We are cabling data halls where one twelve-fibre parallel port feeds six duplex ports.
We need a ready-made MPO to LC fibre trunk cable that technicians can plug in live.

1. Volume: 20,000 a year.
2. Twelve OM3 fibres run from one MPO plug to six duplex LC plugs, position 1 to LC 1 and so on. Loss is at most 0.6 dB at the MPO and 0.3 dB at each LC.
3. At least 6 m from the MPO tip to the dividing point, then legs of at least 800 mm.
4. The last 800 mm before the MPO plug is at most 3.5 mm thick.
5. The dividing point fits a cable finger 16 mm wide and 100 mm long.
6. The cable turns 50 mm radius corners, never tighter than ten times its diameter.
7. MPO port, IEC 61754-7: opening 12.4 x 7.7 mm; hooks catch 8 mm behind the plug's tip; ferrule force 7.8 to 11.8 N after 0.7 mm of retreat.
8. LC ports, IEC 61754-20: pitch 6.25 mm, 13.2 mm deep, catch 8.6 mm behind the tip. To release, the latch must sink under lips 3.4 mm above the plug's axis. Ferrule force 5 to 6 N after 0.5 mm of retreat. Neighbouring pairs sit 14 mm apart.
9. Release without tools: at most 10 N at the MPO, and 30 N with one finger for an LC pair.
10. Technicians can change the MPO between pins hidden (at least 3.3 mm inside the face) and pins showing (1.6 to 3.3 mm proud), and move its key to the other face, without spare parts.
11. Every plug withstands a 50 N cable pull, which must not reach its ferrule.
12. It is drawn in MPO end first with 400 N, by our pulling sleeve, which grips the outside about 1 m behind the MPO tip. The plug must not carry this pull.
13. From plug tip to free cable: at most 65 mm at the MPO and 55 mm at an LC.
14. Indoors, 0 to 60 °C, sometimes damp, partly in air-handling ceilings, so the cable jacket is plenum-rated.

The designer's answer:

**What the brief turns into**

Three loads matter: 400 N while the cable is drawn in, 50 N at any plug in service, and the spring force that holds each ferrule against its mate. The pulls must pass through the yarn and the parts round the fibres. The ferrules must float.

**Twelve fibres without a second joint**

1. Each fibre runs unspliced from the MPO ferrule to its LC ferrule. Splices at the dividing point would add loss to every channel and need room in the cable finger.
2. The trunk is 4.5 mm thick. Ten diameters is 45 mm, inside the 50 mm corner. The last stretch may be only 3.5 mm thick, so I choose a cable with a 3 mm inner cable and end its outer jacket about 1 m from the MPO tip.
3. That step also takes the draw-in pull. If the pull went through the plug, its two latch barbs would see (400 + 10) N / 3.0 mm² = 137 MPa, too much for unfilled plastic. Instead, the outer yarn is potted in an anchor tube, 7.4 mm in diameter and 30 mm long, under a lined heat-shrink sleeve. The pulling sleeve grips there. At the thinnest wall the tube carries at most 400 N / 15.7 mm² = 25 MPa, so it is glass-filled PBT.

**Dividing one trunk into twelve leads**

4. A tubular shell, 13 mm in diameter, is filled with epoxy that ties trunk yarn to leg yarn and keeps moisture out.
5. An organiser disc holds the twelve 1.6 mm leads in a four-by-four grid without its corners, at 2 mm pitch. The holes span 8.0 mm. A single ring at the same pitch would span 9.4 mm and miss the shell's 8.6 mm chamber.
6. A soft boot eases the trunk out of the shell, and heat-shrink closes the legs' end. The whole transition is 88 mm long.

**An MPO plug that changes its pins and its key**

7. The ferrule is pushed by a 0.55 mm wire spring, 4.5 mm outside, with 7 active coils. Its rate is 70,000 x 0.55⁴ / (8 x 3.95³ x 7) = 1.86 N/mm. Mated, it is compressed 5.25 mm and gives 9.7 N.
8. Loose pins would be spare parts, so the pins stay in the plug and slide. A clamp carries them 5.5 mm, from 3.5 mm inside the face to 2 mm proud. Tweezers reach its two tabs through windows in the housing once the outer sleeve is off. The fibres lie in a closed tunnel where the tweezers work.
9. The sleeve locks the adapter's hooks. Pulling it back 2.5 mm uncovers them, against two small springs that reach 4 N together. The housing has a keyway and a barb on both faces, so the sleeve also fits upside down and moves the key.
10. Cable pull goes from yarn to crimp ring, to spring push, to two barbs in the housing: 60 N / (2 x 0.44 x 3.4 mm) = 20 MPa.

**LC plugs: 5 to 6 N, twelve times over**

11. The band is only 1 N wide, so the spring must be soft. With 0.38 mm wire, 2.75 mm outside and 8.5 active coils, it has 1.61 N/mm and gives 1.61 x 3.4 = 5.5 N mated. The band then allows 0.6 mm of total size error; a spring twice as stiff would allow 0.3 mm.
12. The rear body snaps into the housing with two barbs: 55.5 N / (2 x 0.43 x 2.4 mm) = 27 MPa.
13. I join two identical plugs with a clip. A one-piece double housing would fix the pitch by itself, but it would also fix which fibre is on the left. With a clip, one housing mould serves all 240,000 plugs and a pair can be swapped.
14. The clip carries a trigger over both latches. Its wide plate lies 1.5 mm behind the port's mouth at rest and comes about level with it when fully pressed; only two 2.1 mm fingers follow the latches into their slots.
15. The housing's ribs stop 0.5 mm short of the port, so the plug can be pushed past its latched place and the ears can spring up behind the catch.

**Making them at 20,000 a year**

- LC and MPO housings and clip: injection-moulded flame-retardant PA6, which fills thin walls and bends at the snaps. Side cores form the bores, with 0.5° of draft on long cores.
- MPO sleeve: cored in the same way, but in unfilled flame-retardant PBT, which keeps its size in damp air.
- Spring push, pin holder, LC rear body and anchor tube: moulded flame-retardant glass-filled PBT, for stiffness under steady load.
- Pin clamp: moulded unfilled flame-retardant PBT, which can bend at its sprung tabs.
- Shell and organiser: moulded PC-ABS.
- Boots: moulded flame-retardant TPE, stripped off their cores, with walls of 0.6 mm or more.
- LC flange: turned from square brass bar, whose flats key it in the housing, then nickel-plated.
- Pin keeper: blanked from 0.25 mm stainless strip, with forks open outward so that the ferrule alone sets the pins' pitch.
- Springs: coiled stainless wire. Crimp parts: formable aluminium, turned for the MPO and cut from tube for the LCs.
- Bought: cable, MT ferrule with its rubber boot, zirconia ferrules, guide pins, PTFE lead-in tube, heat-shrink, labels, film wraps and epoxy.

**Threading order**

Whatever surrounds a cable goes on before its plug.

1. Strip the outer jacket from the tail. Pot the anchor tube upright and shrink its sleeve.
2. Thread on the transition boot and shell, and seat the boot. Pass the fibres through the organiser into the legs. Pot with the boot down until epoxy shows at the vent, then shrink the exit sleeve.
3. Thread on the MPO boot, crimp ring, spring push, spring and pin holder. Bond and polish the ferrule. Fit pins and clamp, snap on the housing, crimp, seat the boot and add the sleeve with its springs.
4. Thread on each LC boot, shrink tail, crimp sleeve, rear body and spring. Bond the ferrule, snap on the housing, crimp, shrink, polish and seat the boot.
5. Clip the pairs, test every channel, label and coil.

**Check against the brief**

1. Volume: the moulded, coiled and blanked parts suit 20,000 a year. Cost is not worked out.
2. Fibre order: met with the key as supplied; moving the key to the other face reverses the order at the port. Loss: to be tested.
3. Reach: met, about 6.9 m against 6 m, plus legs of about 930 mm against 800 mm.
4. Thin end: met, 3 mm, or 3.24 mm over its film wrap, against 3.5 mm, for about 900 mm against 800 mm.
5. Dividing point: met, 13 x 88 mm against 16 x 100 mm.
6. Bend: met for the trunk, 45 mm against 50 mm. The anchor tube and the shell are rigid and cannot bend round one. Whether they may lie clear of corners, and how the tube is drawn round them, is open and must be asked of the buyer. Bending at the boots is to be tested.
7. MPO port: the sleeve is 12.3 x 7.6 mm as moulded, which fits. In PA6 it could grow by 1% or more in damp air, and 12.3 x 1.01 = 12.42 mm would no longer enter the 12.4 mm opening. So the sleeve is unfilled flame-retardant PBT, which hardly swells: even 0.2% makes it only 12.3 x 1.002 = 12.32 mm. Heat to 60 °C adds about 0.05 mm, which leaves 0.03 mm for moulding error, so the drawn width must be reduced before release. Its flap and its damp fit, in the port and over the PA6 housing, are to be tested. Hook catch: met, drawn at 8 mm. Ferrule force: met, 9.7 N, or 8.8 to 10.7 N with 10% spring scatter, against 7.8 to 11.8 N.
8. LC ports: 5.5 N calculated, with production scatter to be tested. The same 10% is 0.55 N here and leaves the 5 to 6 N band, so the springs must be sorted by load. Pressed ears should sink to about 3.3 mm against the 3.4 mm lips, a very small margin, to be tested; if they catch, the latch's stop must be shortened. A port's inner stub may also limit the overtravel that latching needs, to be checked on the port's drawing. Pitch and catch: met, drawn at 6.25 and 8.6 mm. Pair spacing: met, the clip is 12.4 mm wide against 14 mm.
9. Release: the MPO springs take 4 N of 10 N, with friction to be tested. An LC pair should take about 18 N of 30 N dry, to be tested. The fully pressed trigger plate has no clearance left to the port's mouth, so its front edge must move back, which also needs a test.
10. Pins and key: met, 3.5 mm inside (3.4 mm with play) against 3.3 mm, or 2 mm proud against 1.6 to 3.3 mm; the key turns over with the sleeve.
11. Pull of 50 N: it bypasses the ferrules, but strength is not shown. The snaps see 20 and 27 MPa; damp PA6 yields near 40 MPa at room temperature and lower at 60 °C, which must be worked out. Damp PA6 leaves the LC latches little reserve, so this is to be tested.
12. Draw-in at 400 N: the plug, ahead of the grip, carries none. The tube sees about 3 x 20 = 60 MPa beside its filling port, half the strength of glass-filled PBT, but the load also depends on epoxy and sleeve adhesive. To be tested.
13. Depth: met, 57 mm and 46.3 mm from the ferrule tips, against 65 and 55 mm.
14. Environment: the cable is bought with a plenum jacket. Temperature and damp are to be tested.

PA6 is the main compromise. Polyetherimide would hold its size and stiffness better in damp air, but needs moulds cut for its own shrinkage. In an air-handling ceiling, ordinary plastics could feed a fire, so every moulded part is a flame-retardant grade, the boots included. The heat-shrink, films, potting epoxy and the ferrule's rubber boot are not specified so yet, and must be. For the pin clamp the fire risk rules out acetal, which springs better but burns readily. Its PBT tabs are strained by about 1.5 x 0.8 x 0.65 / 6.8² = 1.7% each time they are squeezed, which is to be tested. The clip's arms are strained hard when they snap on, by about 1.5 x 0.8 x 0.7 / 4.57² = 4%, and the organiser's webs are only 0.3 mm at their narrowest; both need moulding trials, and the clip smaller barbs if its arms crack.

design.py (build123d, millimetres) builds the pieces and their assembly, and ends with product, the parts list, where each made piece names the folder of its shop programs. Its other words: bodies: what moves as one, the first standing still; joins: how the copies of a body hold; joints: a tree, each at 0 in the pose drawn; flexible: thin and springy; stops: copies that meet at the end of a range; followers: pushed along until they touch; springs: their two ends; cables: drawn only; order: each copy with the way it comes from, and how far; show: about six seconds of the product at work; set: formed after fitting; in_place: wound, tied or threaded where it sits; limbs: a latch, tab or flap that bends as part of its piece; yearly: how many are made in a year; spec: the ratings, loads, sizes and flows of such a product; tools: tool points with their payload. Part 1 of 2:

FILE: design.py
"""Plugs are built with their tip at y = 0 and their cable toward +y."""
from math import cos, hypot, radians, sin, sqrt, tan

from build123d import *


CUT, SIDES = Mode.SUBTRACT, (-1, 1)
DRAFT, PLAY, FLOAT, BOND = 0.5, 0.05, 0.1, 0.04  # degrees on cores; room a side, close and free; glue line on a diameter
SLOPE = tan(radians(DRAFT))
STRETCH, BOOT_BARB, OVERTRAVEL, EASE = 0.3, 0.25, 0.2, 0.1  # how much a plug boot's bore is under its seat; the seat's barb; how far a snap goes past its catch; a small lead-in
LC_MATED, MT_MATED = 0.5, 0.7  # how far each ferrule retreats when it is mated

# Cable
TRUNK_D, TAIL_D, LEG_D, FIBRE_D, GLASS_D, FIBRES, FILM = 4.5, 3, 1.6, 0.25, 0.125, 12, 0.1

# LC plug: IEC 61754-20 duplex face
LC_FRAME, LC_CORNER, LC_FRAME_END, LC_PITCH, LC_NOSE_D, LC_CATCH, LC_EARS = 4.47, 0.4, 12.1, 6.25, 3.1, 8.6, 4.3
LC_FERRULE_D, LC_FERRULE_L, LC_TIP = 1.249, 6.4, -1.8
LC_LENGTH, LC_LEAD, LC_TUBE_END, LC_RIB = 19, 0.25, 13.7, 0.5  # lead-in, end of the closed tube and ribs
LATCH_W, LATCH_ROOT_W, EAR_Y, EAR_LAND, EAR_Z, EAR_TOP = 2.3, 3.4, 6.5, 0.5, 3.9, 4.75  # the standard's latch and ears
LATCH_T, LATCH_LEAD, LATCH_ROOT, LATCH_GAP, LATCH_RISE, TAIL_RISE, PAD_Y, PAD_T = 0.85, 0.4, 1.3, 0.3, 4, 27, 12, 0.6
STOP_Y, STOP_L, STOP_GAP, LATCH_SWING = 13.2, 0.8, 2.7, 12.85
LC_NOSE_DEPTH, LC_SEAT, LC_SEAT_D, LC_POCKET, LC_SPRING_SEAT, LC_STROKE = 3.1, 3.8, 2.1, 2.9, 10.8, 1
LC_SNAP, LC_BARB, LC_BARB_H, LC_BARB_L = 17.5, 2, 2.4, 1.4
FLANGE_Y, FLANGE_NOSE_D, SOCKET_D, FLANGE_D, FLANGE_FLATS, FLANGE_END = 3.1, 1.9, 1.23, 3.4, 2.7, 4.9
STEM_D, STEM_BORE, LEAD_IN_D, LEAD_IN_BORE, LEAD_IN_END = 1.7, 0.8, 0.89, 0.6, 13  # a light-wall tube, which stays open for fibre and epoxy needle once it is pressed in
REAR_FLANGE, REAR_CORNER = 5.4, 1
REAR_PLUG, REAR_BORE, BOOT_SEAT_D, POST_Y, POST_END, POST_D, YARN_GROOVE, YARN_DEPTH = 2.95, 1.2, 4.4, 22.5, 27, 2.8, 0.5, 0.1
CRIMP_D, CRIMP_WALL, CRIMP_L, CRIMP_HEX, SHRINK_WALLS, SHRINK_NECK, SHRINK_END = 3.6, 0.3, 7, 3.25, (0.2, 0.3), 2, 36
LC_BOOT, LC_BOOT_CORNER, LC_BOOT_Y, LC_BOOT_END = 6, 1.4, 20.8, 44.5
LC_BOOT_STEPS = [(2.6, 32), (2.35, 36), (2.2, 36), (1.95, 40.5), (1.8, 40.5), (1.5, LC_BOOT_END)]  # radius, y
CLIP_WALL, CLIP_BARB, TRIGGER_T, TRIGGER_R, TRIGGER_SWING = 0.8, 0.4, 0.5, 0.8, 23.9
FINGER_Y, FINGER_W, THUMB_Y, THUMB_L, THUMB_H = 12.3, 2.1, 14.7, 1.2, 0.5  # the trigger's plate stays behind a port 13.2 deep
LC_TOP, STEM_END, LC_FERRULE_END = LC_FRAME / 2, LC_SPRING_SEAT - LC_STROKE, LC_TIP + LC_FERRULE_L
CLIP_Y, CLIP_IN, CLIP_OUT = LC_TUBE_END + LC_RIB + FLOAT, LC_TOP + PLAY, LC_TOP + PLAY + CLIP_WALL
ROOT_Z, TAIL_Z = LC_TOP + LATCH_GAP, EAR_Z + (LC_TUBE_END - LC_CATCH) * tan(radians(TAIL_RISE))  # the latch's underside
PAD_Z, TRIGGER_Z = TAIL_Z + PAD_T, TAIL_Z + PAD_T + PLAY  # the latch's top and the trigger's underside

# MT ferrule: IEC 61754-5 face, with guide pins that slide out to make it male
MT_W, MT_H, MT_TIP, MT_SEAT, MT_END, MT_SHOULDER = 6.4, 2.5, -1, 5, 7, (7, 3)
PIN_D, PIN_HOLE, PIN_PITCH, FIBRE_BORE = 0.6985, 0.7, 4.6, 0.126
MT_BOOT, MT_BOOT_Y, MT_WINDOW, MT_WINDOW_Y, RIBBON = (3.5, 1.3), 4, (3.2, 2), 2.5, (3.1, 0.4)
PIN_TIP, PIN_TIP_D, PIN_NECK_D, PIN_HEAD, PIN_STROKE, MT_STROKE = 2.5, 0.2, 0.4, 0.6, 5.5, 1.2  # pins 3.5 inside the face or 2 proud
KEEPER_T, KEEPER_W, KEEPER_SLOT, KEEPER_R = 0.25, 5.9, 0.42, 0.15
HOLDER_W, HOLDER_FLOOR, HOLDER_BACK, RAIL_X, POST_X, POST_Z, TUNNEL, TUNNEL_X = 7.1, 0.75, 0.8, 3.15, 2.75, 0.4, (3.3, 0.7), 2.1
CLAMP_FRONT, CLAMP_BACK, TAB_L, TAB_T, TOOTH_L, TOOL_NOTCH, TAB_SWING = 0.8, 0.8, 6.8, 0.8, 1.2, (0.3, 0.6), 5.5
CLAMP_Y, FLOOR_Z, BRIDGE_Z = MT_END + PIN_STROKE, HOLDER_FLOOR - MT_SHOULDER[1] / 2, POST_Z + PLAY
KEEPER_Y = CLAMP_Y + CLAMP_FRONT
HEAD_Y = KEEPER_Y + KEEPER_T + PLAY
TAB_Y = HEAD_Y + PIN_HEAD + CLAMP_BACK
TAB_END = TAB_Y + TAB_L
SPRING_Y = TAB_END + PLAY + HOLDER_BACK

# MPO plug: IEC 61754-7 face
NOSE_W, NOSE_H, NOSE_CORNER, NOSE_LEAD, NOSE_END, BODY_H = 9.7, 5, 0.5, 0.3, 12.2, 5.8
RIDGE_W, NECK_W, MPO_CATCH, RIDGE_Y, RIDGE_TOP, NECK_END, HOOK_H = 9.54, 8.44, 8, 5.8, 0.6, 10.8, 3
KEY_W, KEY_TOP, KEY_TIP, KEY_ROOT, KEYWAY_Z = 2.45, 3.2, 1.2, 9.5, 2.15
COLLAR_W, COLLAR_H, COLLAR_R, COLLAR_END, HEEL_W, MPO_LENGTH = 12.3, 7.6, 1.8, 30, 10.6, 34
SLEEVE_W, SLEEVE_H, SLEEVE_R, SLEEVE_Y, SLEEVE_END, SLEEVE_STROKE = 12.3, 7.6, 1.5, 8.3, 22.5, 2.5  # 0.1 under the standard's most where it enters the adapter
GRIP_W, GRIP_Y, GRIP_RIB, GRIP_RIBS, GRIP_PITCH = 14, 13.3, (14.5, 1), 4, 2.4
DETENT_W, DETENT_L, DETENT_H, DETENT_END = 2.4, 1.6, 0.8, 20.7
FLAP_W, FLAP_SLIT, FLAP_LIP, FLAP_SWING = 5, 0.6, (0.8, 0.35), 7
HOOK_ROOM, WELL_X, WELL_Y, WELL_D, PEG_D, PEG_L, LUG_H = (10.9, 3.2), 5.6, 14.2, 1.55, 0.98, 0.6, 1.3
SOCKET_Y, CUP, PUSH_Y, PUSH_BORE, PUSH_FLANGE_W, PUSH_SEAT_D = 25.7, 5.7, 30.7, 3.2, 10.2, 6
ARM_X, ARM_T, ARM_TIP_T, ARM_H, ARM_BARB, ARM_CATCH = 4.4, 1, 0.75, 3.4, 0.55, 26.9
MPO_BOOT_Y, MPO_POST_D, MPO_POST_Y, MPO_POST_END, RING_STEP, RING_END = 35.4, 5.2, 37.4, 42.4, 0.5, 47
RING_BORES, RING_WALL, JACKET_SQUEEZE = (5.6, 3.3), 0.4, 0.3  # bores and wall before crimping
MPO_BOOT = [(MPO_BOOT_Y, 10, 7.6, 2.6), (36.5, 10, 7.6, 2.6), (39, 8.6, 7.6, 3), (44, 7.5, 7.3, 3.3), (56, 4.5, 4.4, 2.1)]  # y, width, height, corner
MPO_GROOVES, GROOVE_W = [(48, 5.1), (50.5, 4.7), (53, 4.4)], 1  # y and root diameter of the flex grooves
CUP_Y, SLEEVE_BORE = SOCKET_Y + OVERTRAVEL, (NOSE_W + 2 * FLOAT, BODY_H + 2 * FLOAT)
HOLDER_END = CUP_Y - MT_STROKE

# Springs: outer diameter, wire, active coils, free length, fitted length
LC_SPRING = (2.75, 0.38, 8.5, 8.8, LC_SPRING_SEAT - FLANGE_END)  # 5.5 N mated
MAIN_SPRING = (4.5, 0.55, 7, 12.6, PUSH_Y - SPRING_Y)  # 9.7 N mated; its bore clears the ribbon
SLEEVE_SPRING = (1.3, 0.2, 21, 9.8, SLEEVE_END - WELL_Y)  # 4 N for both, pulled back
SPRING_POCKET = MAIN_SPRING[0] + FLOAT

# Transition, built from the legs' exit toward the trunk
SHELL_D, SHELL_Y, BARREL_Y, BARREL_END, SHELL_EDGE, MOUTH_D = 13, 15, 21, 67, 1.5, 11.6
EXIT_D, EXIT_L, SPLIT_BOOT_D, SPLIT_TAPER_Y, SPLIT_END = 9.4, 9, (9.6, 5.9), 70, 88
SPLIT_GROOVES, SPLIT_GROOVE_DEPTH = (77, 80, 83), 0.35
SPIGOT_D, SPLIT_BOOT_BORE, SPIGOT_END, CHAMBER_D, CHAMBER_END, CONE_L, PORT_D, VENT_Y, PORT_Y = 7, 6.4, 74, 8.6, 62, 4, 1.6, 19.5, 60
ORGANISER_D, ORGANISER_L, LEG_HOLE, HOLE_PITCH, LEG_START, TRUNK_START = 9.5, 3, 1.7, 2, 27, 55
CELLS = [(-1, -0.5), (-1, 0.5), (0, -1.5), (0, 1.5), (1, 0.5), (1, -0.5)]  # each pair's place in the bundle, in hole pitches
HOLES = [[((x + side / 2) * HOLE_PITCH, z * HOLE_PITCH) for side in SIDES] for x, z in CELLS]
CHAMBER_Y, ENTRY_R = SHELL_Y + ORGANISER_L, TRUNK_D / 2 + 2 * FLOAT
CHAMBER = [(CHAMBER_D / 2, CHAMBER_Y), (CHAMBER_D / 2 - SLOPE * (CHAMBER_END - CHAMBER_Y), CHAMBER_END), (ENTRY_R, CHAMBER_END + CONE_L)]

# Step-down, where the trunk's outer jacket ends and its inner cable runs on as the tail
STEP_D, STEP_END_D, STEP_STRAIGHT, STEP_R, STEP_BEND = 8.6, 7.3, 38, 120, 13.5
ANCHOR_D, ANCHOR_BORE, ANCHOR_L, ANCHOR_FLOOR, JACKET_END = 7.4, 5.4, 30, 1.5, -7
ANCHOR_END = ANCHOR_L / 2 - ANCHOR_FLOOR

# Lay of the harness, about the centre of the coil; angles run clockwise from its top
COIL_R, COIL_PITCH, COIL_OVAL, COIL_ANGLES, CROSSING, CROSSING_LIFT = 169, 4.65, 2, range(-40, 5 * 360 + 241, 10), 55, 3.7
OUTER_LABEL_AT, INNER_LABEL_AT, WRAP_GAP = 80, 5 * 360 + 120, 1
SPLIT_AT = Location((-185, -42.5, SHELL_D / 2), (0, 0, -8))
STEP_AT = Location((-137.5, 5, STEP_D / 2), (0, 0, -2))
MPO_AT = Location((180.5, -555, SLEEVE_H / 2))
COIL_ENTRY = (-157, 81, 5)
TAIL_WAY = [(-113, 85), (-66, 124), (0, 139.5), (68, 124), (128, 88), (167, 42), (177, -8), (177, -60), (177.5, -320)]
FAN_ROWS = [(-184, -75, 6, 1.3, 1), (-178.5, -190, 4.2, 3.5, 1), (-176.5, -316, 1.2, 5.4, 0), (-172, -571, 1, 9.8, 0)]  # middle x, y, z, pitch of the pairs, still in layers
MARKER_X, MARKER_Y, MARKER_L, MARKER_PITCH, TWIN = -166.5, -883, 18, 14.6, 1.75
PAIR_X, PAIR_Y, PAIR_PITCH = -165, -977.5, 15.6
PAIRS, MIDDLE_PAIR = range(FIBRES // 2), (FIBRES / 2 - 1) / 2
PAIR_AT = [Location((PAIR_X + (k - MIDDLE_PAIR) * PAIR_PITCH, PAIR_Y, CLIP_OUT)) for k in PAIRS]
LC_AT = [at * Pos(side * LC_PITCH / 2) for at in PAIR_AT for side in SIDES]
MARKER_AT = [Location((MARKER_X + (k - MIDDLE_PAIR) * MARKER_PITCH, MARKER_Y, LEG_D / 2 + FILM + BOND)) for k in PAIRS]


def across(y):
    """The section plane at y: z is up, and its normal points toward the cable."""
    return Plane((0, y, 0), x_dir=(-1, 0, 0), z_dir=(0, 1, 0))


def turned(*profile, mode=Mode.ADD):
    """Revolves an outline of (radius, y) about the axis."""
    with BuildSketch() as outline:
        Polygon(*profile, align=None)
    return revolve(outline.sketch, Axis.Y, mode=mode)


def crimp_post(d, start, end):
    """Outline of a post with three grooves that bite the yarn."""
    step = (end - start) / 4
    grooves = [(d / 2 - deep, start + k * step + side * YARN_GROOVE / 2) for k in (1, 2, 3) for deep, side in ((0, -1), (YARN_DEPTH, -1), (YARN_DEPTH, 1), (0, 1))]
    return [(d / 2, start), *grooves, (d / 2, end - 4 * EASE), (d / 2 - EASE, end), (0, end)]


def barbed(d, start, end):
    """Outline of a boot's round seat with its barb."""
    middle = (start + end) / 2
    return [(d / 2, start), (d / 2, middle), (d / 2 + BOOT_BARB, middle), (d / 2, end)]


def lc_nose_room():
    with BuildPart() as room:
        turned((0, 0), (LC_NOSE_D / 2, 0), (LC_NOSE_D / 2, LC_NOSE_DEPTH), (LC_SEAT_D / 2, LC_NOSE_DEPTH), (LC_SEAT_D / 2, LC_SEAT - 2 * EASE), (0, LC_SEAT - 2 * EASE))
    return room.part


def lc_rear_room():
    mouth = LC_POCKET + 2 * SLOPE * (LC_LENGTH - LC_SEAT)
    with BuildPart() as room:
        for height, end in ((mouth, LC_SEAT), (LC_FRAME + 2 * LC_RIB, LC_TUBE_END)):  # behind the closed tube only the side walls go on, and spring over the barbs
            with BuildSketch(across(LC_LENGTH)):
                Rectangle(mouth, height)
            extrude(amount=end - LC_LENGTH, taper=DRAFT)
        turned((0, LC_SEAT - 2 * EASE), (LC_SEAT_D / 2, LC_SEAT - 2 * EASE), (LC_SEAT_D / 2 + 2 * EASE, LC_SEAT), (0, LC_SEAT))
    return room.part


def make_lc_housing():
    rise, top = (1, tan(radians(LATCH_RISE))), ROOT_Z + LATCH_T
    with BuildPart() as housing:
        with BuildSketch(across(0)):
            RectangleRounded(LC_FRAME, LC_FRAME, LC_CORNER)
        extrude(amount=LC_TUBE_END)
        chamfer(housing.faces().sort_by(Axis.Y)[0].edges(), LC_LEAD)
        with BuildSketch(across(LC_TUBE_END)):  # square corners for the clip's barbs
            Rectangle(LC_FRAME, LC_FRAME)
        extrude(amount=LC_LENGTH - LC_TUBE_END)
        with BuildSketch(across(LC_TUBE_END)):  # a rib on each side, by which the clip pushes the plug home; it stands clear of the port, so that the ears can pass the catch
            Rectangle(LC_FRAME + 2 * LC_RIB, LC_FRAME)
        extrude(amount=LC_RIB)
        with BuildSketch(Plane.YZ):  # the latch ramps up under the port's lips, and lies flat when it is pressed
            with BuildLine():
                under = TangentArc((LATCH_ROOT, ROOT_Z), (LC_CATCH, EAR_Z), tangent=rise)
                over = TangentArc((LATCH_ROOT, top), (LC_CATCH, EAR_TOP), tangent=rise)
                Line(under @ 1, over @ 1)
                Polyline(over @ 0, (LC_LEAD + LATCH_LEAD, top), (LC_LEAD, top - LATCH_LEAD), (LC_LEAD, 0), (LATCH_ROOT, 0), (LATCH_ROOT, LC_TOP))
                SagittaArc((LATCH_ROOT, LC_TOP), under @ 0, LATCH_GAP / 2)
            make_face()
        extrude(amount=LATCH_ROOT_W / 2, both=True)
        ear = (EAR_Y - LATCH_ROOT) / (LC_CATCH - LATCH_ROOT)
        with BuildSketch(Plane.YZ):  # wedge-shaped ears
            Polygon(under @ ear, under @ 1, over @ 1, over @ (1 - EAR_LAND / over.length), align=None)
        extrude(amount=LC_EARS / 2, both=True)
        with BuildSketch(Plane.YZ):  # the stiff tail runs in the port's slot; its stop lands on the frame
            Polygon(over @ ear, under @ 1, (LC_TUBE_END, TAIL_Z), (LC_TUBE_END, PAD_Z), (PAD_Y, PAD_Z), align=None)
            with Locations((STOP_Y, LC_TOP + STOP_GAP)):
                Rectangle(STOP_L, TAIL_Z - LC_TOP - STOP_GAP, align=(Align.MAX, Align.MIN))
        extrude(amount=LATCH_W / 2, both=True)
        add([lc_nose_room(), lc_rear_room()], mode=CUT)
        with Locations((0, LC_SNAP, 0)):  # windows for the rear body's barbs
            Box(LC_FRAME, LC_BARB_L + OVERTRAVEL, LC_BARB_H + 2 * PLAY, align=(Align.CENTER, Align.MAX, Align.CENTER), mode=CUT)
    return housing.part


def make_lc_ferrule():
    r, lead = LC_FERRULE_D / 2, LC_LEAD
    with BuildPart() as ferrule:
        turned((FIBRE_BORE / 2, LC_TIP), (r - lead, LC_TIP), (r, LC_TIP + 2 * lead), (r, LC_FERRULE_END - lead), (r - EASE, LC_FERRULE_END), (LEAD_IN_BORE / 2, LC_FERRULE_END), (FIBRE_BORE / 2, LC_FERRULE_END - LEAD_IN_BORE))
    return ferrule.part


def make_lc_flange():
    with BuildPart() as flange:
        turned((SOCKET_D / 2, FLANGE_Y + EASE), (SOCKET_D / 2 + EASE, FLANGE_Y), (FLANGE_NOSE_D / 2, FLANGE_Y), (FLANGE_NOSE_D / 2, LC_SEAT), (FLANGE_D / 2, LC_SEAT), (FLANGE_D / 2, FLANGE_END),
               (STEM_D / 2, FLANGE_END), (STEM_D / 2, STEM_END), (STEM_BORE / 2, STEM_END), (STEM_BORE / 2, LC_FERRULE_END), (SOCKET_D / 2, LC_FERRULE_END))
        with BuildSketch(across(FLANGE_Y)):  # four flats key it in the housing
            Rectangle(FLANGE_FLATS, FLANGE_FLATS)
        extrude(amount=STEM_END - FLANGE_Y, mode=Mode.INTERSECT)
    return flange.part


def make_lc_lead_in():
    with BuildPart() as tube:
        with BuildSketch(across(LC_FERRULE_END)):
            Circle(LEAD_IN_D / 2)
            Circle(LEAD_IN_BORE / 2, mode=CUT)
        extrude(amount=LEAD_IN_END - LC_FERRULE_END)
    return tube.part


def make_spring(outer, wire, coils, free, fitted):
    with BuildPart() as spring:
        with BuildSketch():
            Circle(outer / 2)
            Circle(outer / 2 - wire, mode=CUT)
        extrude(amount=fitted)
    return spring.part


def make_lc_spring():
    return make_spring(*LC_SPRING)


def taper_bore(d, narrow, mouth):
    """A core pin's hole, d across at y = narrow and wider toward y = mouth."""
    with BuildPart() as bore:
        turned((0, narrow), (d / 2, narrow), (d / 2 + SLOPE * abs(mouth - narrow), mouth), (0, mouth))
    return bore.part


def make_lc_rear_body():
    with BuildPart() as body:
        for height, start in ((REAR_PLUG, LC_SPRING_SEAT), (LC_FRAME, LC_TUBE_END + OVERTRAVEL)):  # its plug takes side pull inside the housing's closed tube
            with BuildSketch(across(start)):
                Rectangle(REAR_PLUG, height)
            extrude(amount=LC_BOOT_Y - start)
        chamfer(body.faces().sort_by(Axis.Y)[0].edges(), EASE)
        with BuildSketch():
            Polygon((0, LC_SNAP - LC_BARB_L), (REAR_PLUG / 2, LC_SNAP - LC_BARB_L), (LC_BARB, LC_SNAP - LC_LEAD), (LC_BARB, LC_SNAP), (0, LC_SNAP), align=None)
            mirror(about=Plane.YZ)
        extrude(amount=LC_BARB_H / 2, both=True)
        with BuildSketch(across(LC_BOOT_Y)):
            RectangleRounded(REAR_FLANGE, REAR_FLANGE, REAR_CORNER)
        extrude(amount=LC_LENGTH + OVERTRAVEL - LC_BOOT_Y)
        turned((0, LC_BOOT_Y), *barbed(BOOT_SEAT_D, LC_BOOT_Y, POST_Y), *crimp_post(POST_D, POST_Y, POST_END))
        add([taper_bore(REAR_BORE, LC_BOOT_Y, y) for y in (LC_SPRING_SEAT, POST_END)], mode=CUT)
    return body.part


def make_lc_crimp_sleeve(crimped=True):
    with BuildPart() as sleeve:
        with BuildSketch(across(POST_Y)):
            RegularPolygon(CRIMP_HEX / 2, 6, major_radius=False) if crimped else Circle(CRIMP_D / 2)
            Circle(POST_D / 2 if crimped else CRIMP_D / 2 - CRIMP_WALL, mode=CUT)
        extrude(amount=POST_END - POST_Y)
        with BuildSketch(across(POST_END)):
            Circle(CRIMP_D / 2)
            Circle(CRIMP_D / 2 - CRIMP_WALL, mode=CUT)
        extrude(amount=POST_Y + CRIMP_L - POST_END)
    return sleeve.part

def shrink_outline():
    """Inside and outside of the shrink tail, whose wall thickens where it has shrunk further."""
    neck = POST_Y + CRIMP_L
    inside = [((d - BOND) / 2, y) for d, y in ((CRIMP_D, POST_END), (CRIMP_D, neck), (LEG_D, neck + SHRINK_NECK), (LEG_D, SHRINK_END))]
    return inside, [(r + SHRINK_WALLS[k // 2], y) for k, (r, y) in enumerate(inside)]


def make_lc_shrink_tail():
    inside, outside = shrink_outline()
    with BuildPart() as tail:
        turned(*inside, *outside[::-1])
    return tail.part

def lc_boot_room():
    """The bore grips the barbed seat, and the shrink tail on the crimp sleeve."""
    *_, (grip, neck), (r, y), _ = shrink_outline()[1]
    with BuildPart() as room:
        turned((0, LC_BOOT_Y), *barbed(BOOT_SEAT_D - STRETCH, LC_BOOT_Y, POST_Y), (grip - STRETCH / 3, neck), (r + FLOAT, y), (LEG_D / 2 + FLOAT, LC_BOOT_END), (0, LC_BOOT_END))
    return room.part


def make_lc_boot():
    base_end = LC_BOOT_STEPS[0][1]
    with BuildPart() as boot:
        with BuildSketch(across(LC_BOOT_Y)):
            RectangleRounded(LC_BOOT, LC_BOOT, LC_BOOT_CORNER)
        extrude(amount=base_end - LC_BOOT_Y)
        chamfer(boot.faces().sort_by(Axis.Y)[-1].edges(), LC_LEAD)
        turned((0, base_end), *LC_BOOT_STEPS, (0, LC_BOOT_END))
        add(lc_boot_room(), mode=CUT)
    return boot.part


def make_duplex_clip():
    x, post, top = LC_PITCH / 2, LC_LENGTH - TRIGGER_T, TRIGGER_Z + TRIGGER_T
    web, arm = x - CLIP_IN, x + CLIP_IN
    with BuildPart() as clip:
        with BuildSketch(Plane.YZ) as trigger:  # the trigger rises at the rear and reaches forward to its thumb ridge
            Polygon((LC_LENGTH, CLIP_IN), (LC_LENGTH, top), (THUMB_Y + THUMB_L, top + PLAY), (THUMB_Y + THUMB_H, top + THUMB_H), (THUMB_Y, top + THUMB_H), (THUMB_Y, TRIGGER_Z + PLAY), (post, TRIGGER_Z),
                    (post, CLIP_OUT), (THUMB_Y, CLIP_OUT), (THUMB_Y, CLIP_IN), align=None)
            for corner, radius in (((post, TRIGGER_Z), TRIGGER_R), ((LC_LENGTH, top), TRIGGER_R + TRIGGER_T), ((post, CLIP_OUT), TRIGGER_T)):
                fillet(trigger.vertices().sort_by_distance(corner)[0], radius)
        extrude(amount=x + LATCH_W / 2, both=True)
        with BuildSketch(*[Plane.YZ.offset(side * x) for side in SIDES]):  # a finger on each latch, narrow enough to follow it into the port's slot
            Polygon((FINGER_Y, TRIGGER_Z + PLAY), (THUMB_Y, TRIGGER_Z + PLAY), (THUMB_Y, top + THUMB_H), (FINGER_Y, top + PLAY), align=None)
        extrude(amount=FINGER_W / 2, both=True)
        with BuildSketch(across(CLIP_Y)):  # roof, middle web and two arms, with a barb under each corner of each plug
            Polygon((0, CLIP_OUT), (0, -CLIP_OUT), (web, -CLIP_OUT), (web + CLIP_BARB, -CLIP_IN - LC_LEAD), (web + CLIP_BARB, -CLIP_IN), (web, -CLIP_IN), (web, CLIP_IN), (arm, CLIP_IN), (arm, -CLIP_IN),
                    (arm - CLIP_BARB, -CLIP_IN), (arm - CLIP_BARB, -CLIP_IN - LC_LEAD), (arm, -CLIP_OUT), (x + CLIP_OUT, -CLIP_OUT), (x + CLIP_OUT, CLIP_OUT - LC_CORNER), (x + CLIP_OUT - LC_CORNER, CLIP_OUT), align=None)
            mirror(about=Plane.YZ)
        extrude(amount=LC_LENGTH - CLIP_Y)
    return clip.part


def make_mt_ferrule():
    with BuildPart() as ferrule:
        for size, start, end, mode in (((MT_W, MT_H), MT_TIP, MT_SEAT, Mode.ADD), (MT_SHOULDER, MT_SEAT, MT_END, Mode.ADD), (MT_BOOT, MT_BOOT_Y, MT_END, CUT), (RIBBON, MT_WINDOW_Y, MT_BOOT_Y, CUT)):
            with BuildSketch(across(start)):
                Rectangle(*size)
            extrude(amount=end - start, mode=mode)
        with BuildSketch(Plane.XY), Locations((0, MT_WINDOW_Y)):  # epoxy window
            Rectangle(*MT_WINDOW)
        extrude(amount=MT_H, mode=CUT)
        with BuildSketch(across(MT_TIP)):
            with GridLocations(PIN_PITCH, 0, 2, 1):
                Circle(PIN_HOLE / 2)
            with GridLocations(FIBRE_D, 0, FIBRES, 1):
                Circle(FIBRE_BORE / 2)
        extrude(amount=MT_END - MT_TIP, mode=CUT)
        chamfer(ferrule.faces().sort_by(Axis.Y)[0].edges().filter_by(GeomType.CIRCLE).group_by(SortBy.RADIUS)[-1], EASE)
    return ferrule.part


def make_mt_boot():
    with BuildPart() as boot:
        with BuildSketch(across(MT_BOOT_Y)):
            Rectangle(*MT_BOOT)
            Rectangle(*RIBBON, mode=CUT)
        extrude(amount=MT_END - MT_BOOT_Y)
    return boot.part


def make_guide_pin():
    r, neck = PIN_D / 2, PIN_NECK_D / 2
    with BuildPart() as pin:
        turned((0, PIN_TIP), (PIN_TIP_D / 2, PIN_TIP), (r, PIN_TIP + PIN_NECK_D), (r, KEEPER_Y), (neck, KEEPER_Y), (neck, HEAD_Y), (r, HEAD_Y), (r, HEAD_Y + PIN_HEAD), (0, HEAD_Y + PIN_HEAD))
    return pin.part


def keeper_outline():
    """An arch over the fibres with a fork for each pin's neck, open outward so that the ferrule alone sets their pitch."""
    out, inner, root, slot = KEEPER_W / 2, TUNNEL[0] / 2 + PLAY, (PIN_PITCH - PIN_NECK_D) / 2 - PLAY, KEEPER_SLOT / 2
    low, high = FLOOR_Z + PLAY, MT_SHOULDER[1] / 2 - FLOAT
    half = [(inner, BRIDGE_Z + FLOAT), (inner, low), (out, low), (out, -slot), (root, -slot), (root, slot), (out, slot), (out, high)]
    return half + [(-x, z) for x, z in half[::-1]]


def make_pin_keeper():
    with BuildPart() as keeper:
        with BuildSketch(across(KEEPER_Y)) as outline:
            Polygon(*keeper_outline(), align=None)
            fillet(outline.vertices(), KEEPER_R)
        extrude(amount=KEEPER_T)
    return keeper.part


def holder_room():
    """The fibres' tunnel, and the main spring's pocket."""
    return drafted_room(*TUNNEL, TAB_Y, SPRING_Y) + taper_bore(SPRING_POCKET, SPRING_Y, HOLDER_END)


def make_pin_holder():
    h, back = MT_SHOULDER[1], SPRING_Y - HOLDER_BACK
    with BuildPart() as holder:
        with BuildSketch(across(MT_END)), Locations((0, -h / 2)):  # floor and rails, with a post at the front of each
            Rectangle(HOLDER_W, h / 2 + POST_Z, align=(Align.CENTER, Align.MIN))
            with Locations((0, HOLDER_FLOOR)):
                Rectangle(2 * POST_X, h, align=(Align.CENTER, Align.MIN), mode=CUT)
        extrude(amount=back - MT_END)
        for width, floor in ((HOLDER_W, 0), (2 * RAIL_X, FLOOR_Z)):
            with Locations((0, MT_END + CLAMP_FRONT, floor)):
                Box(width, back, h, align=(Align.CENTER, Align.MIN, Align.MIN), mode=CUT)
        with Locations((0, MT_END, -POST_Z)):  # only the posts press on the ferrule, level with its axis
            Box(HOLDER_W, EASE, h, align=(Align.CENTER, Align.MIN, Align.MAX), mode=CUT)
        with Locations(*[(0, back - y, FLOOR_Z) for y in (0, PIN_STROKE)]):  # square notches: female, male
            Box(HOLDER_W, TOOTH_L + 2 * PLAY, h, align=(Align.CENTER, Align.MAX, Align.MIN), mode=CUT)
        for width, start, end in ((2 * TUNNEL_X, TAB_Y, back), (HOLDER_W, back, HOLDER_END)):  # the tunnel shuts the fibres in wherever a tool can reach
            with BuildSketch(across(start)):
                Rectangle(width, h)
            extrude(amount=end - start)
        with BuildSketch(across(back)):  # the spring's seat
            Circle(MAIN_SPRING[0] / 2)
        extrude(amount=HOLDER_BACK)
        add(holder_room(), mode=CUT)
    return holder.part


def make_pin_clamp():
    top, low, pocket_end = MT_SHOULDER[1] / 2, FLOOR_Z + PLAY, TAB_Y - CLAMP_BACK
    with BuildPart() as clamp:
        with BuildSketch(Plane.XY.offset(BRIDGE_Z)):  # a frame round the keeper and the pins' heads
            with Locations((0, CLAMP_Y)):
                Rectangle(HOLDER_W, TAB_Y - CLAMP_Y, align=(Align.CENTER, Align.MIN))
            with Locations((0, KEEPER_Y)):
                Rectangle(KEEPER_W + 2 * PLAY, pocket_end - KEEPER_Y, align=(Align.CENTER, Align.MIN), mode=CUT)
        extrude(amount=top - BRIDGE_Z)
        with BuildSketch(across(pocket_end)), Locations((0, low)):  # legs behind the heads
            Rectangle(2 * (RAIL_X - PLAY), top - low, align=(Align.CENTER, Align.MIN))
            Rectangle(TUNNEL[0], BRIDGE_Z - low, align=(Align.CENTER, Align.MIN), mode=CUT)
        extrude(amount=CLAMP_BACK)
        for start, under in ((pocket_end, PLAY), (TAB_END - TOOTH_L, low)):  # sprung tabs over the rails, each with a square tooth that locks in their notches
            with BuildSketch(Plane.XY.offset(under)), Locations((0, start)), GridLocations(HOLDER_W - TAB_T, 0, 2, 1):
                Rectangle(TAB_T, TAB_END - start, align=(Align.CENTER, Align.MIN))
            extrude(amount=top - under)
        with BuildSketch(Plane.XY.offset(BRIDGE_Z + EASE)), Locations((0, TAB_END - TOOTH_L)), GridLocations(HOLDER_W - TOOL_NOTCH[0], 0, 2, 1):  # blind pockets for tweezers
            Rectangle(*TOOL_NOTCH)
        extrude(amount=top, mode=CUT)
    return clamp.part


def drafted_room(w, h, narrow, mouth):
    """A core's pocket, w by h at y = narrow and wider toward y = mouth."""
    grow = 2 * SLOPE * abs(mouth - narrow)
    with BuildPart() as room:
        with BuildSketch(across(mouth)):
            Rectangle(w + grow, h + grow)
        extrude(amount=narrow - mouth, taper=DRAFT)
    return room.part


def mpo_nose_room():
    return drafted_room(MT_W + 2 * FLOAT, MT_H + 2 * FLOAT, MT_SEAT - 2 * EASE, 0)


def mpo_rear_room():
    pocket = [s + 2 * FLOAT for s in MT_SHOULDER]
    with BuildPart() as room:
        for size, y in (((MT_W + 2 * FLOAT, MT_H + 2 * FLOAT), MT_SEAT - 2 * EASE), (MT_SHOULDER, MT_SEAT), (pocket, MT_SEAT + EASE)):  # a funnel leads the ferrule in and centres its shoulder
            with BuildSketch(across(y)):
                Rectangle(*size)
        loft(ruled=True)
        add([drafted_room(*pocket, MT_SEAT + EASE, MPO_LENGTH), taper_bore(SPRING_POCKET + FLOAT, TAB_END - OVERTRAVEL, MPO_LENGTH)])
        add([drafted_room(*size, SOCKET_Y, MPO_LENGTH) for size in ((CUP + PLAY, CUP + PLAY), (2 * (ARM_X + FLOAT), ARM_H + 2 * FLOAT))])  # the spring push's socket
    return room.part


def mpo_side_room():
    """The adapter hook's groove, ridge and neck, the tweezers' window and the spring push's window, on the +x side."""
    neck, ridge, out = NECK_W / 2, RIDGE_W / 2, NOSE_W / 2
    with BuildPart() as room:
        with BuildSketch():
            Polygon((neck, 0), (out, 0), (out, NECK_END), (neck, NECK_END), (neck, MPO_CATCH + NOSE_LEAD / 2), (ridge, MPO_CATCH - NOSE_LEAD / 2), (ridge, MPO_CATCH - NOSE_LEAD / 2 - RIDGE_TOP), (neck, RIDGE_Y), align=None)
        extrude(amount=HOOK_H / 2, both=True)
        with Locations((out, TAB_END, HOOK_H / 2)):
            Box(out - RAIL_X, PIN_STROKE + 2 * TOOTH_L, HOOK_H / 2 - POST_Z, align=Align.MAX)
        with Locations((ARM_X, SOCKET_Y, 0)):
            Box(COLLAR_W / 2 - ARM_X, ARM_CATCH - SOCKET_Y, ARM_H + 2 * FLOAT, align=(Align.MIN, Align.MIN, Align.CENTER))
    return room.part


def make_mpo_housing():
    collar = SLEEVE_END + SLEEVE_STROKE
    with BuildPart() as housing:
        for w, y in ((COLLAR_W, collar), (COLLAR_W, COLLAR_END), (HEEL_W, MPO_LENGTH)):
            with BuildSketch(across(y)):
                RectangleRounded(w, COLLAR_H, COLLAR_R)
        loft(ruled=True)
        for h, start, end in ((NOSE_H, 0, NOSE_END), (BODY_H, NOSE_END, collar)):
            with BuildSketch(across(start)):
                RectangleRounded(NOSE_W, h, NOSE_CORNER)
            extrude(amount=end - start)
        chamfer(housing.faces().sort_by(Axis.Y)[0].edges(), NOSE_LEAD)
        with BuildSketch(Plane.YZ):  # a barb on each face: the sleeve's flap catches on one or the other
            Polygon((DETENT_END - DETENT_L, BODY_H / 2), (DETENT_END, BODY_H / 2), (DETENT_END, BODY_H / 2 + DETENT_H), (DETENT_END - NOSE_LEAD, BODY_H / 2 + DETENT_H), align=None)
            mirror(about=Plane.XZ)
        extrude(amount=DETENT_W / 2, both=True)
        with BuildSketch(across(SLEEVE_END)):  # lugs for the sleeve's springs
            SlotOverall(COLLAR_W, LUG_H)
        extrude(amount=SLEEVE_STROKE)
        with BuildSketch(across(0)), GridLocations(0, NOSE_H + 2 * KEYWAY_Z, 1, 2):  # a keyway on each face, so that the sleeve can be turned over
            Rectangle(KEY_W + 2 * FLOAT, NOSE_H)
        extrude(amount=NOSE_END, mode=CUT)
        add([mpo_nose_room(), mpo_rear_room(), mpo_side_room(), mpo_side_room().mirror(Plane.YZ)], mode=CUT)
    return housing.part


def sleeve_nose_room():
    w, h = HOOK_ROOM
    with BuildPart() as room:
        for width, y in ((w + 2 * NOSE_LEAD, SLEEVE_Y), (w, SLEEVE_Y + NOSE_LEAD), (w - PLAY, NECK_END)):  # its chamfered mouth rides over the adapter's hooks
            with BuildSketch(across(y)):
                Rectangle(width, h)
        loft(ruled=True)
        add(drafted_room(*SLEEVE_BORE, KEY_ROOT, SLEEVE_Y))
    return room.part


def sleeve_rear_room():
    lip, lift = FLAP_LIP
    with BuildPart() as room:
        add([drafted_room(*SLEEVE_BORE, KEY_ROOT, SLEEVE_END), drafted_room(2 * WELL_X, WELL_D, WELL_Y, SLEEVE_END), *[Pos(side * WELL_X) * taper_bore(WELL_D - PLAY / 2, WELL_Y, SLEEVE_END) for side in SIDES]])
        with BuildSketch(Plane.YZ), Locations((SLEEVE_END, SLEEVE_BORE[1] / 2)):  # room for a fingernail under the flap
            Polygon((-lip, 0), (0, 0), (0, lift + FLOAT), align=None)
        extrude(amount=FLAP_W / 2, both=True)
    return room.part


def make_mpo_sleeve():
    window, under = DETENT_END - DETENT_L - SLEEVE_STROKE - OVERTRAVEL, KEYWAY_Z + PLAY
    with BuildPart() as sleeve:
        for w, start, end in ((SLEEVE_W, SLEEVE_Y, GRIP_Y), (GRIP_W, GRIP_Y, SLEEVE_END)):
            with BuildSketch(across(start)):
                RectangleRounded(w, SLEEVE_H, SLEEVE_R)
            extrude(amount=end - start)
        with BuildSketch(*[across(SLEEVE_END - GRIP_RIB[1] - k * GRIP_PITCH) for k in range(GRIP_RIBS)]):
            RectangleRounded(GRIP_RIB[0], SLEEVE_H, SLEEVE_R)
        extrude(amount=GRIP_RIB[1])
        add([sleeve_nose_room(), sleeve_rear_room()], mode=CUT)
        for side, end in ((1, DETENT_END), (-1, SLEEVE_END)):  # a window for the upper barb; the lower one runs in an open slot
            with BuildSketch(), Locations((0, window)):
                Rectangle(DETENT_W + 2 * FLOAT, end - window, align=(Align.CENTER, Align.MIN))
            extrude(amount=side * SLEEVE_H, mode=CUT)
        with BuildSketch(), Locations((0, SLEEVE_END)), GridLocations(FLAP_W + FLAP_SLIT, 0, 2, 1):  # slits free the flap, which is lifted to take the sleeve off
            SlotOverall(2 * (SLEEVE_END - GRIP_Y), FLAP_SLIT, rotation=90)
        extrude(amount=SLEEVE_H, mode=CUT)
        for sides, start, end, taper in ((SIDES, KEY_ROOT, SLEEVE_Y, 0), ([1], SLEEVE_Y, KEY_TIP, DRAFT)):  # a blank tab in each keyway; the upper one runs on as the key
            with BuildSketch(across(start)), Locations(*[(0, side * (under + KEY_TOP) / 2) for side in sides]):
                Rectangle(KEY_W, KEY_TOP - under)
            extrude(amount=end - start, taper=taper)
        with BuildSketch(across(WELL_Y)), GridLocations(2 * WELL_X, 0, 2, 1):  # pegs, on which the springs' end coils are pressed
            Circle(PEG_D / 2)
        extrude(amount=PEG_L)
    return sleeve.part


def make_main_spring():
    return make_spring(*MAIN_SPRING)


def make_sleeve_spring():
    return make_spring(*SLEEVE_SPRING)


def push_cup_room():
    return taper_bore(SPRING_POCKET, PUSH_Y, CUP_Y)


def make_spring_push():
    root = MPO_LENGTH + OVERTRAVEL
    with BuildPart() as push:
        with BuildSketch(across(CUP_Y)):  # the cup seats the spring, stops the ferrule's retreat and takes side pull in the housing's socket
            Rectangle(CUP, CUP)
        extrude(amount=root - CUP_Y)
        chamfer(push.faces().sort_by(Axis.Y)[0].edges(), EASE)
        with BuildSketch() as arms:  # tapered latch arms
            Polygon((ARM_X - ARM_TIP_T, CUP_Y), (ARM_X, CUP_Y), (ARM_X + ARM_BARB, ARM_CATCH - LC_LEAD), (ARM_X + ARM_BARB, ARM_CATCH), (ARM_X, ARM_CATCH), (ARM_X, root), (ARM_X + NOSE_LEAD, root),
                    (ARM_X + NOSE_LEAD, MPO_BOOT_Y), (0, MPO_BOOT_Y), (0, root), (ARM_X - ARM_T, root), align=None)
            fillet([arms.vertices().sort_by_distance((x, root))[0] for x in (ARM_X - ARM_T, ARM_X)], OVERTRAVEL)
            mirror(about=Plane.YZ)
        extrude(amount=ARM_H / 2, both=True)
        with BuildSketch(across(root)):
            RectangleRounded(PUSH_FLANGE_W, COLLAR_H, COLLAR_R)
        extrude(amount=MPO_BOOT_Y - root)
        turned((0, MPO_BOOT_Y), *barbed(PUSH_SEAT_D, MPO_BOOT_Y, MPO_POST_Y), *crimp_post(MPO_POST_D, MPO_POST_Y, MPO_POST_END))
        add([push_cup_room(), taper_bore(PUSH_BORE, PUSH_Y, MPO_POST_END)], mode=CUT)
    return push.part


def ring_outline(crimped=True):
    """Inside and outside of the crimp ring; crimping keeps the area of each end."""
    bores = (MPO_POST_D, TAIL_D - JACKET_SQUEEZE) if crimped else RING_BORES
    outers = [sqrt(d * d + 4 * RING_WALL * (loose + RING_WALL)) for d, loose in zip(bores, RING_BORES)]
    ys = (MPO_POST_Y, MPO_POST_END, MPO_POST_END + RING_STEP, RING_END), (MPO_POST_Y, *[MPO_POST_END + 2 * RING_STEP] * 2, RING_END)
    return [[(sizes[k // 2] / 2, y) for k, y in enumerate(places)] for sizes, places in zip((bores, outers), ys)]


def make_mpo_crimp_ring(crimped=True):
    inside, outside = ring_outline(crimped)
    with BuildPart() as ring:
        turned(*inside, *outside[::-1])
    return ring.part


def mpo_boot_room():
    """The bore grips the barbed seat and both ends of the crimp ring."""
    ring, end = ring_outline()[1], MPO_BOOT[-1][0]
    grip = [(r - STRETCH / 3 + lean, y) for (r, y), lean in zip(ring, (PLAY, 0, PLAY, 0))]
    with BuildPart() as room:
        turned((0, MPO_BOOT_Y), *barbed(PUSH_SEAT_D - STRETCH, MPO_BOOT_Y, MPO_POST_Y)[:-1], *grip, (TAIL_D / 2 + BOND, end), (0, end))
    return room.part


def make_mpo_boot():
    with BuildPart() as boot:
        for y, w, h, r in MPO_BOOT:
            with BuildSketch(across(y)):
                RectangleRounded(w, h, r)
        loft(ruled=True)
        for y, root in MPO_GROOVES:
            turned((root / 2, y), (COLLAR_W, y), (COLLAR_W, y + GROOVE_W), (root / 2, y + GROOVE_W), mode=CUT)
        add(mpo_boot_room(), mode=CUT)
    return boot.part

def shell_room():
    seat = ORGANISER_D / 2 + PLAY
    with BuildPart() as room:
        turned((0, SHELL_Y), (seat, SHELL_Y), (seat, CHAMBER_Y), *CHAMBER, (0, CHAMBER_END + CONE_L))
    return room.part


def shell_entry():
    return taper_bore(2 * ENTRY_R, CHAMBER_END + CONE_L, SPIGOT_END)


def make_transition_shell():
    with BuildPart() as shell:
        turned((0, SHELL_Y), (MOUTH_D / 2, SHELL_Y), (MOUTH_D / 2, BARREL_Y), (SHELL_D / 2, BARREL_Y), (SHELL_D / 2, BARREL_END), *barbed(SPIGOT_D, BARREL_END, SPIGOT_END), (0, SPIGOT_END))
        fillet(shell.edges().filter_by(GeomType.CIRCLE).group_by(SortBy.RADIUS)[-1].sort_by(Axis.Y)[-1], SHELL_EDGE)
        add([shell_room(), shell_entry()], mode=CUT)
        with BuildSketch(), Locations((0, PORT_Y), (0, VENT_Y)):  # held boot down, it is filled at the trunk's yarn until epoxy shows at the vent
            Circle(PORT_D / 2)
        extrude(amount=-SHELL_D, mode=CUT)
    return shell.part


def make_organiser():
    with BuildPart() as organiser:
        with BuildSketch(across(SHELL_Y)):
            Circle(ORGANISER_D / 2)
            with Locations(*sum(HOLES, [])):
                Circle(LEG_HOLE / 2, mode=CUT)
        extrude(amount=ORGANISER_L)
    return organiser.part


def make_potting():
    with BuildPart() as potting:
        turned((0, CHAMBER_Y), *[(r - BOND / 2, y) for r, y in CHAMBER], ((TRUNK_D + BOND) / 2, CHAMBER_END + CONE_L), ((TRUNK_D + BOND) / 2, TRUNK_START), (0, TRUNK_START))
        with BuildSketch(across(CHAMBER_Y)), Locations(*sum(HOLES, [])):
            Circle((LEG_D + BOND) / 2)
        extrude(amount=LEG_START - CHAMBER_Y, mode=CUT)
    return potting.part


def split_boot_room():
    r = TRUNK_D / 2 + PLAY
    with BuildPart() as room:
        turned((0, BARREL_END), *barbed(SPLIT_BOOT_BORE, BARREL_END, SPIGOT_END), (r + SLOPE * (SPLIT_END - SPIGOT_END), SPIGOT_END), (r, SPLIT_END), (0, SPLIT_END))
    return room.part


def make_transition_boot():
    wide, narrow = (d / 2 for d in SPLIT_BOOT_D)
    with BuildPart() as boot:
        turned((0, BARREL_END), (wide, BARREL_END), (wide, SPLIT_TAPER_Y), (narrow, SPLIT_END), (0, SPLIT_END))
        for y in SPLIT_GROOVES:
            root = wide + (narrow - wide) * (y - SPLIT_TAPER_Y) / (SPLIT_END - SPLIT_TAPER_Y) - SPLIT_GROOVE_DEPTH
            turned((root, y), (wide, y), (wide, y + GROOVE_W), (root, y + GROOVE_W), mode=CUT)
        add(split_boot_room(), mode=CUT)
    return boot.part


def make_exit_sleeve():
    bundle, mouth = max(hypot(*hole) for hole in sum(HOLES, [])) + LEG_HOLE / 2, (MOUTH_D + BOND) / 2
    with BuildPart() as sleeve:
        turned((bundle, 0), (EXIT_D / 2, 0), (EXIT_D / 2, EXIT_L), (SHELL_D / 2 - FLOAT, SHELL_Y), (SHELL_D / 2 - FLOAT, BARREL_Y), (mouth, BARREL_Y), (mouth, SHELL_Y), (bundle, EXIT_L))
    return sleeve.part


def anchor_room():
    return taper_bore(ANCHOR_BORE, ANCHOR_END, -ANCHOR_L / 2) + taper_bore(TAIL_D + 2 * PLAY, ANCHOR_L / 2, ANCHOR_END)


def make_anchor_tube():
    """A cup whose floor centres the tail and dams the epoxy; held upright, it is filled through its port until the mouth is full."""
    with BuildPart() as tube:
        with BuildSketch(across(0)):
            Circle(ANCHOR_D / 2)
        extrude(amount=ANCHOR_L / 2, both=True)
        add(anchor_room(), mode=CUT)
        with BuildSketch(), Locations((0, ANCHOR_END - PORT_D)):
            Circle(PORT_D / 2)
        extrude(amount=ANCHOR_D, mode=CUT)
    return tube.part


def make_anchor_potting():
    r, mouth = (ANCHOR_BORE - BOND) / 2, -ANCHOR_L / 2
    with BuildPart() as potting:
        turned((r + SLOPE * (ANCHOR_END - mouth), mouth), (r, ANCHOR_END), *[((d + BOND) / 2, y) for d, y in ((TAIL_D, ANCHOR_END), (TAIL_D, JACKET_END), (TRUNK_D, JACKET_END), (TRUNK_D, mouth))])
    return potting.part


def spot(at, y, x=0.0, z=0.0):
    """A point of a placed unit, in the product's frame."""
    return (at * Pos(x, y, z)).position


def straight(at, start, end, x=0.0, z=0.0):
    """Two stations (point, heading) of a cable that runs along a placed unit."""
    a, b = spot(at, start, x, z), spot(at, end, x, z)
    return [(a, (b - a).normalized()), (b, (b - a).normalized())]


def route(before, points, after):
    """The stations before, then one level station at each of the points, then the stations after."""
    way = [before[-1][0], *map(Vector, points), after[0][0]]
    steps = [Vector(b.X - a.X, b.Y - a.Y) for a, b in zip(way, way[1:])]
    return [*before, *[(p, (a * (b.length / a.length) + b * (a.length / b.length)).normalized()) for p, a, b in zip(way[1:], steps, steps[1:])], *after]


def coil_point(angle):
    """The trunk's centre line, clockwise from the top; it rises where the tail passes under it."""
    a = radians(angle)
    r = COIL_R - COIL_PITCH * angle / 360 - COIL_OVAL * cos(2 * a)
    return r * sin(a), r * cos(a), TRUNK_D / 2 + FILM + BOND + CROSSING_LIFT * max(0, cos(a - radians(CROSSING))) ** 2


def step_end(side):
    """The station at the step-down's bent end, before (-1) or behind (1) its straight."""
    turn = STEP_AT * Pos(STEP_R, side * STEP_STRAIGHT / 2) * Rot(0, 0, -side * STEP_BEND)
    return straight(turn, 0, 1, -STEP_R)[0]


STEP = [step_end(-1), *straight(STEP_AT, -STEP_STRAIGHT / 2, STEP_STRAIGHT / 2), step_end(1)]
TRUNK = route(straight(SPLIT_AT, TRUNK_START, SPLIT_END), [COIL_ENTRY, *map(coil_point, COIL_ANGLES)], [STEP[0], *straight(STEP_AT, -STEP_STRAIGHT / 2, JACKET_END)])
TAIL = route([*straight(STEP_AT, JACKET_END, STEP_STRAIGHT / 2), STEP[-1]], [(x, y, TAIL_D / 2 + FILM + BOND) for x, y in TAIL_WAY], straight(MPO_AT, MPO_BOOT[-1][0], MPO_POST_END))


def lead(k, side):
    """One lead of pair k, from the potting to its plug."""
    x, z = HOLES[k][side > 0]
    fan = [(mid + (k - MIDDLE_PAIR) * pitch + side * TWIN / 2, y, high + z * layered) for mid, y, high, pitch, layered in FAN_ROWS]
    return route(straight(SPLIT_AT, LEG_START, 0, x, z), fan, straight(MARKER_AT[k], MARKER_L, 0, side * TWIN / 2)) + straight(LC_AT[2 * k + (side > 0)], LC_BOOT_END, POST_END)


def sheath(stations, d, outer=0.0):
    """A sleeve, or a wrap of film, on a cable along some of its stations."""
    points, headings = map(list, zip(*stations))
    if not outer:
        points[0], points[-1] = points[0] + headings[0] * WRAP_GAP, points[-1] - headings[-1] * WRAP_GAP
    path = Wire([Edge.make_spline(points[k:k + 2], headings[k:k + 2], scale=False) for k in range(len(points) - 1)])
    with BuildPart() as sleeve:
        with BuildSketch(Plane(path @ 0, z_dir=path % 0)):
            Circle((outer or d + BOND + 2 * FILM) / 2)
            Circle((d + BOND) / 2, mode=CUT)
        sweep(path=path)
    return sleeve.part


def make_step_sleeve():
    half, tube = STEP_STRAIGHT / 2, ANCHOR_L / 2
    with BuildPart() as middle:
        turned(((TRUNK_D + BOND) / 2, -half), (STEP_END_D / 2, -half), (STEP_D / 2, -tube), (STEP_D / 2, tube), (STEP_END_D / 2, half), ((TAIL_D + BOND) / 2, half),
               ((TAIL_D + BOND) / 2, tube), ((ANCHOR_D + BOND) / 2, tube), ((ANCHOR_D + BOND) / 2, -tube), ((TRUNK_D + BOND) / 2, -tube))
    return STEP_AT * middle.part + [sheath(STEP[:2], TRUNK_D, STEP_END_D), sheath(STEP[2:], TAIL_D, STEP_END_D)]


def make_label(angle):
    return sheath(TRUNK[COIL_ANGLES.index(angle) + 3:][:3], TRUNK_D)


def make_marker():
    with BuildPart() as marker:
        with BuildSketch(across(0)):
            SlotCenterToCenter(TWIN, LEG_D + BOND + 2 * FILM)
            SlotCenterToCenter(TWIN, LEG_D + BOND, mode=CUT)
        extrude(amount=MARKER_L)
    return marker.part


def copies(piece, places):
    return [at * piece for at in places]


def spring_at(y, x=0.0):
    return Location((x, y, 0), (-90, 0, 0))
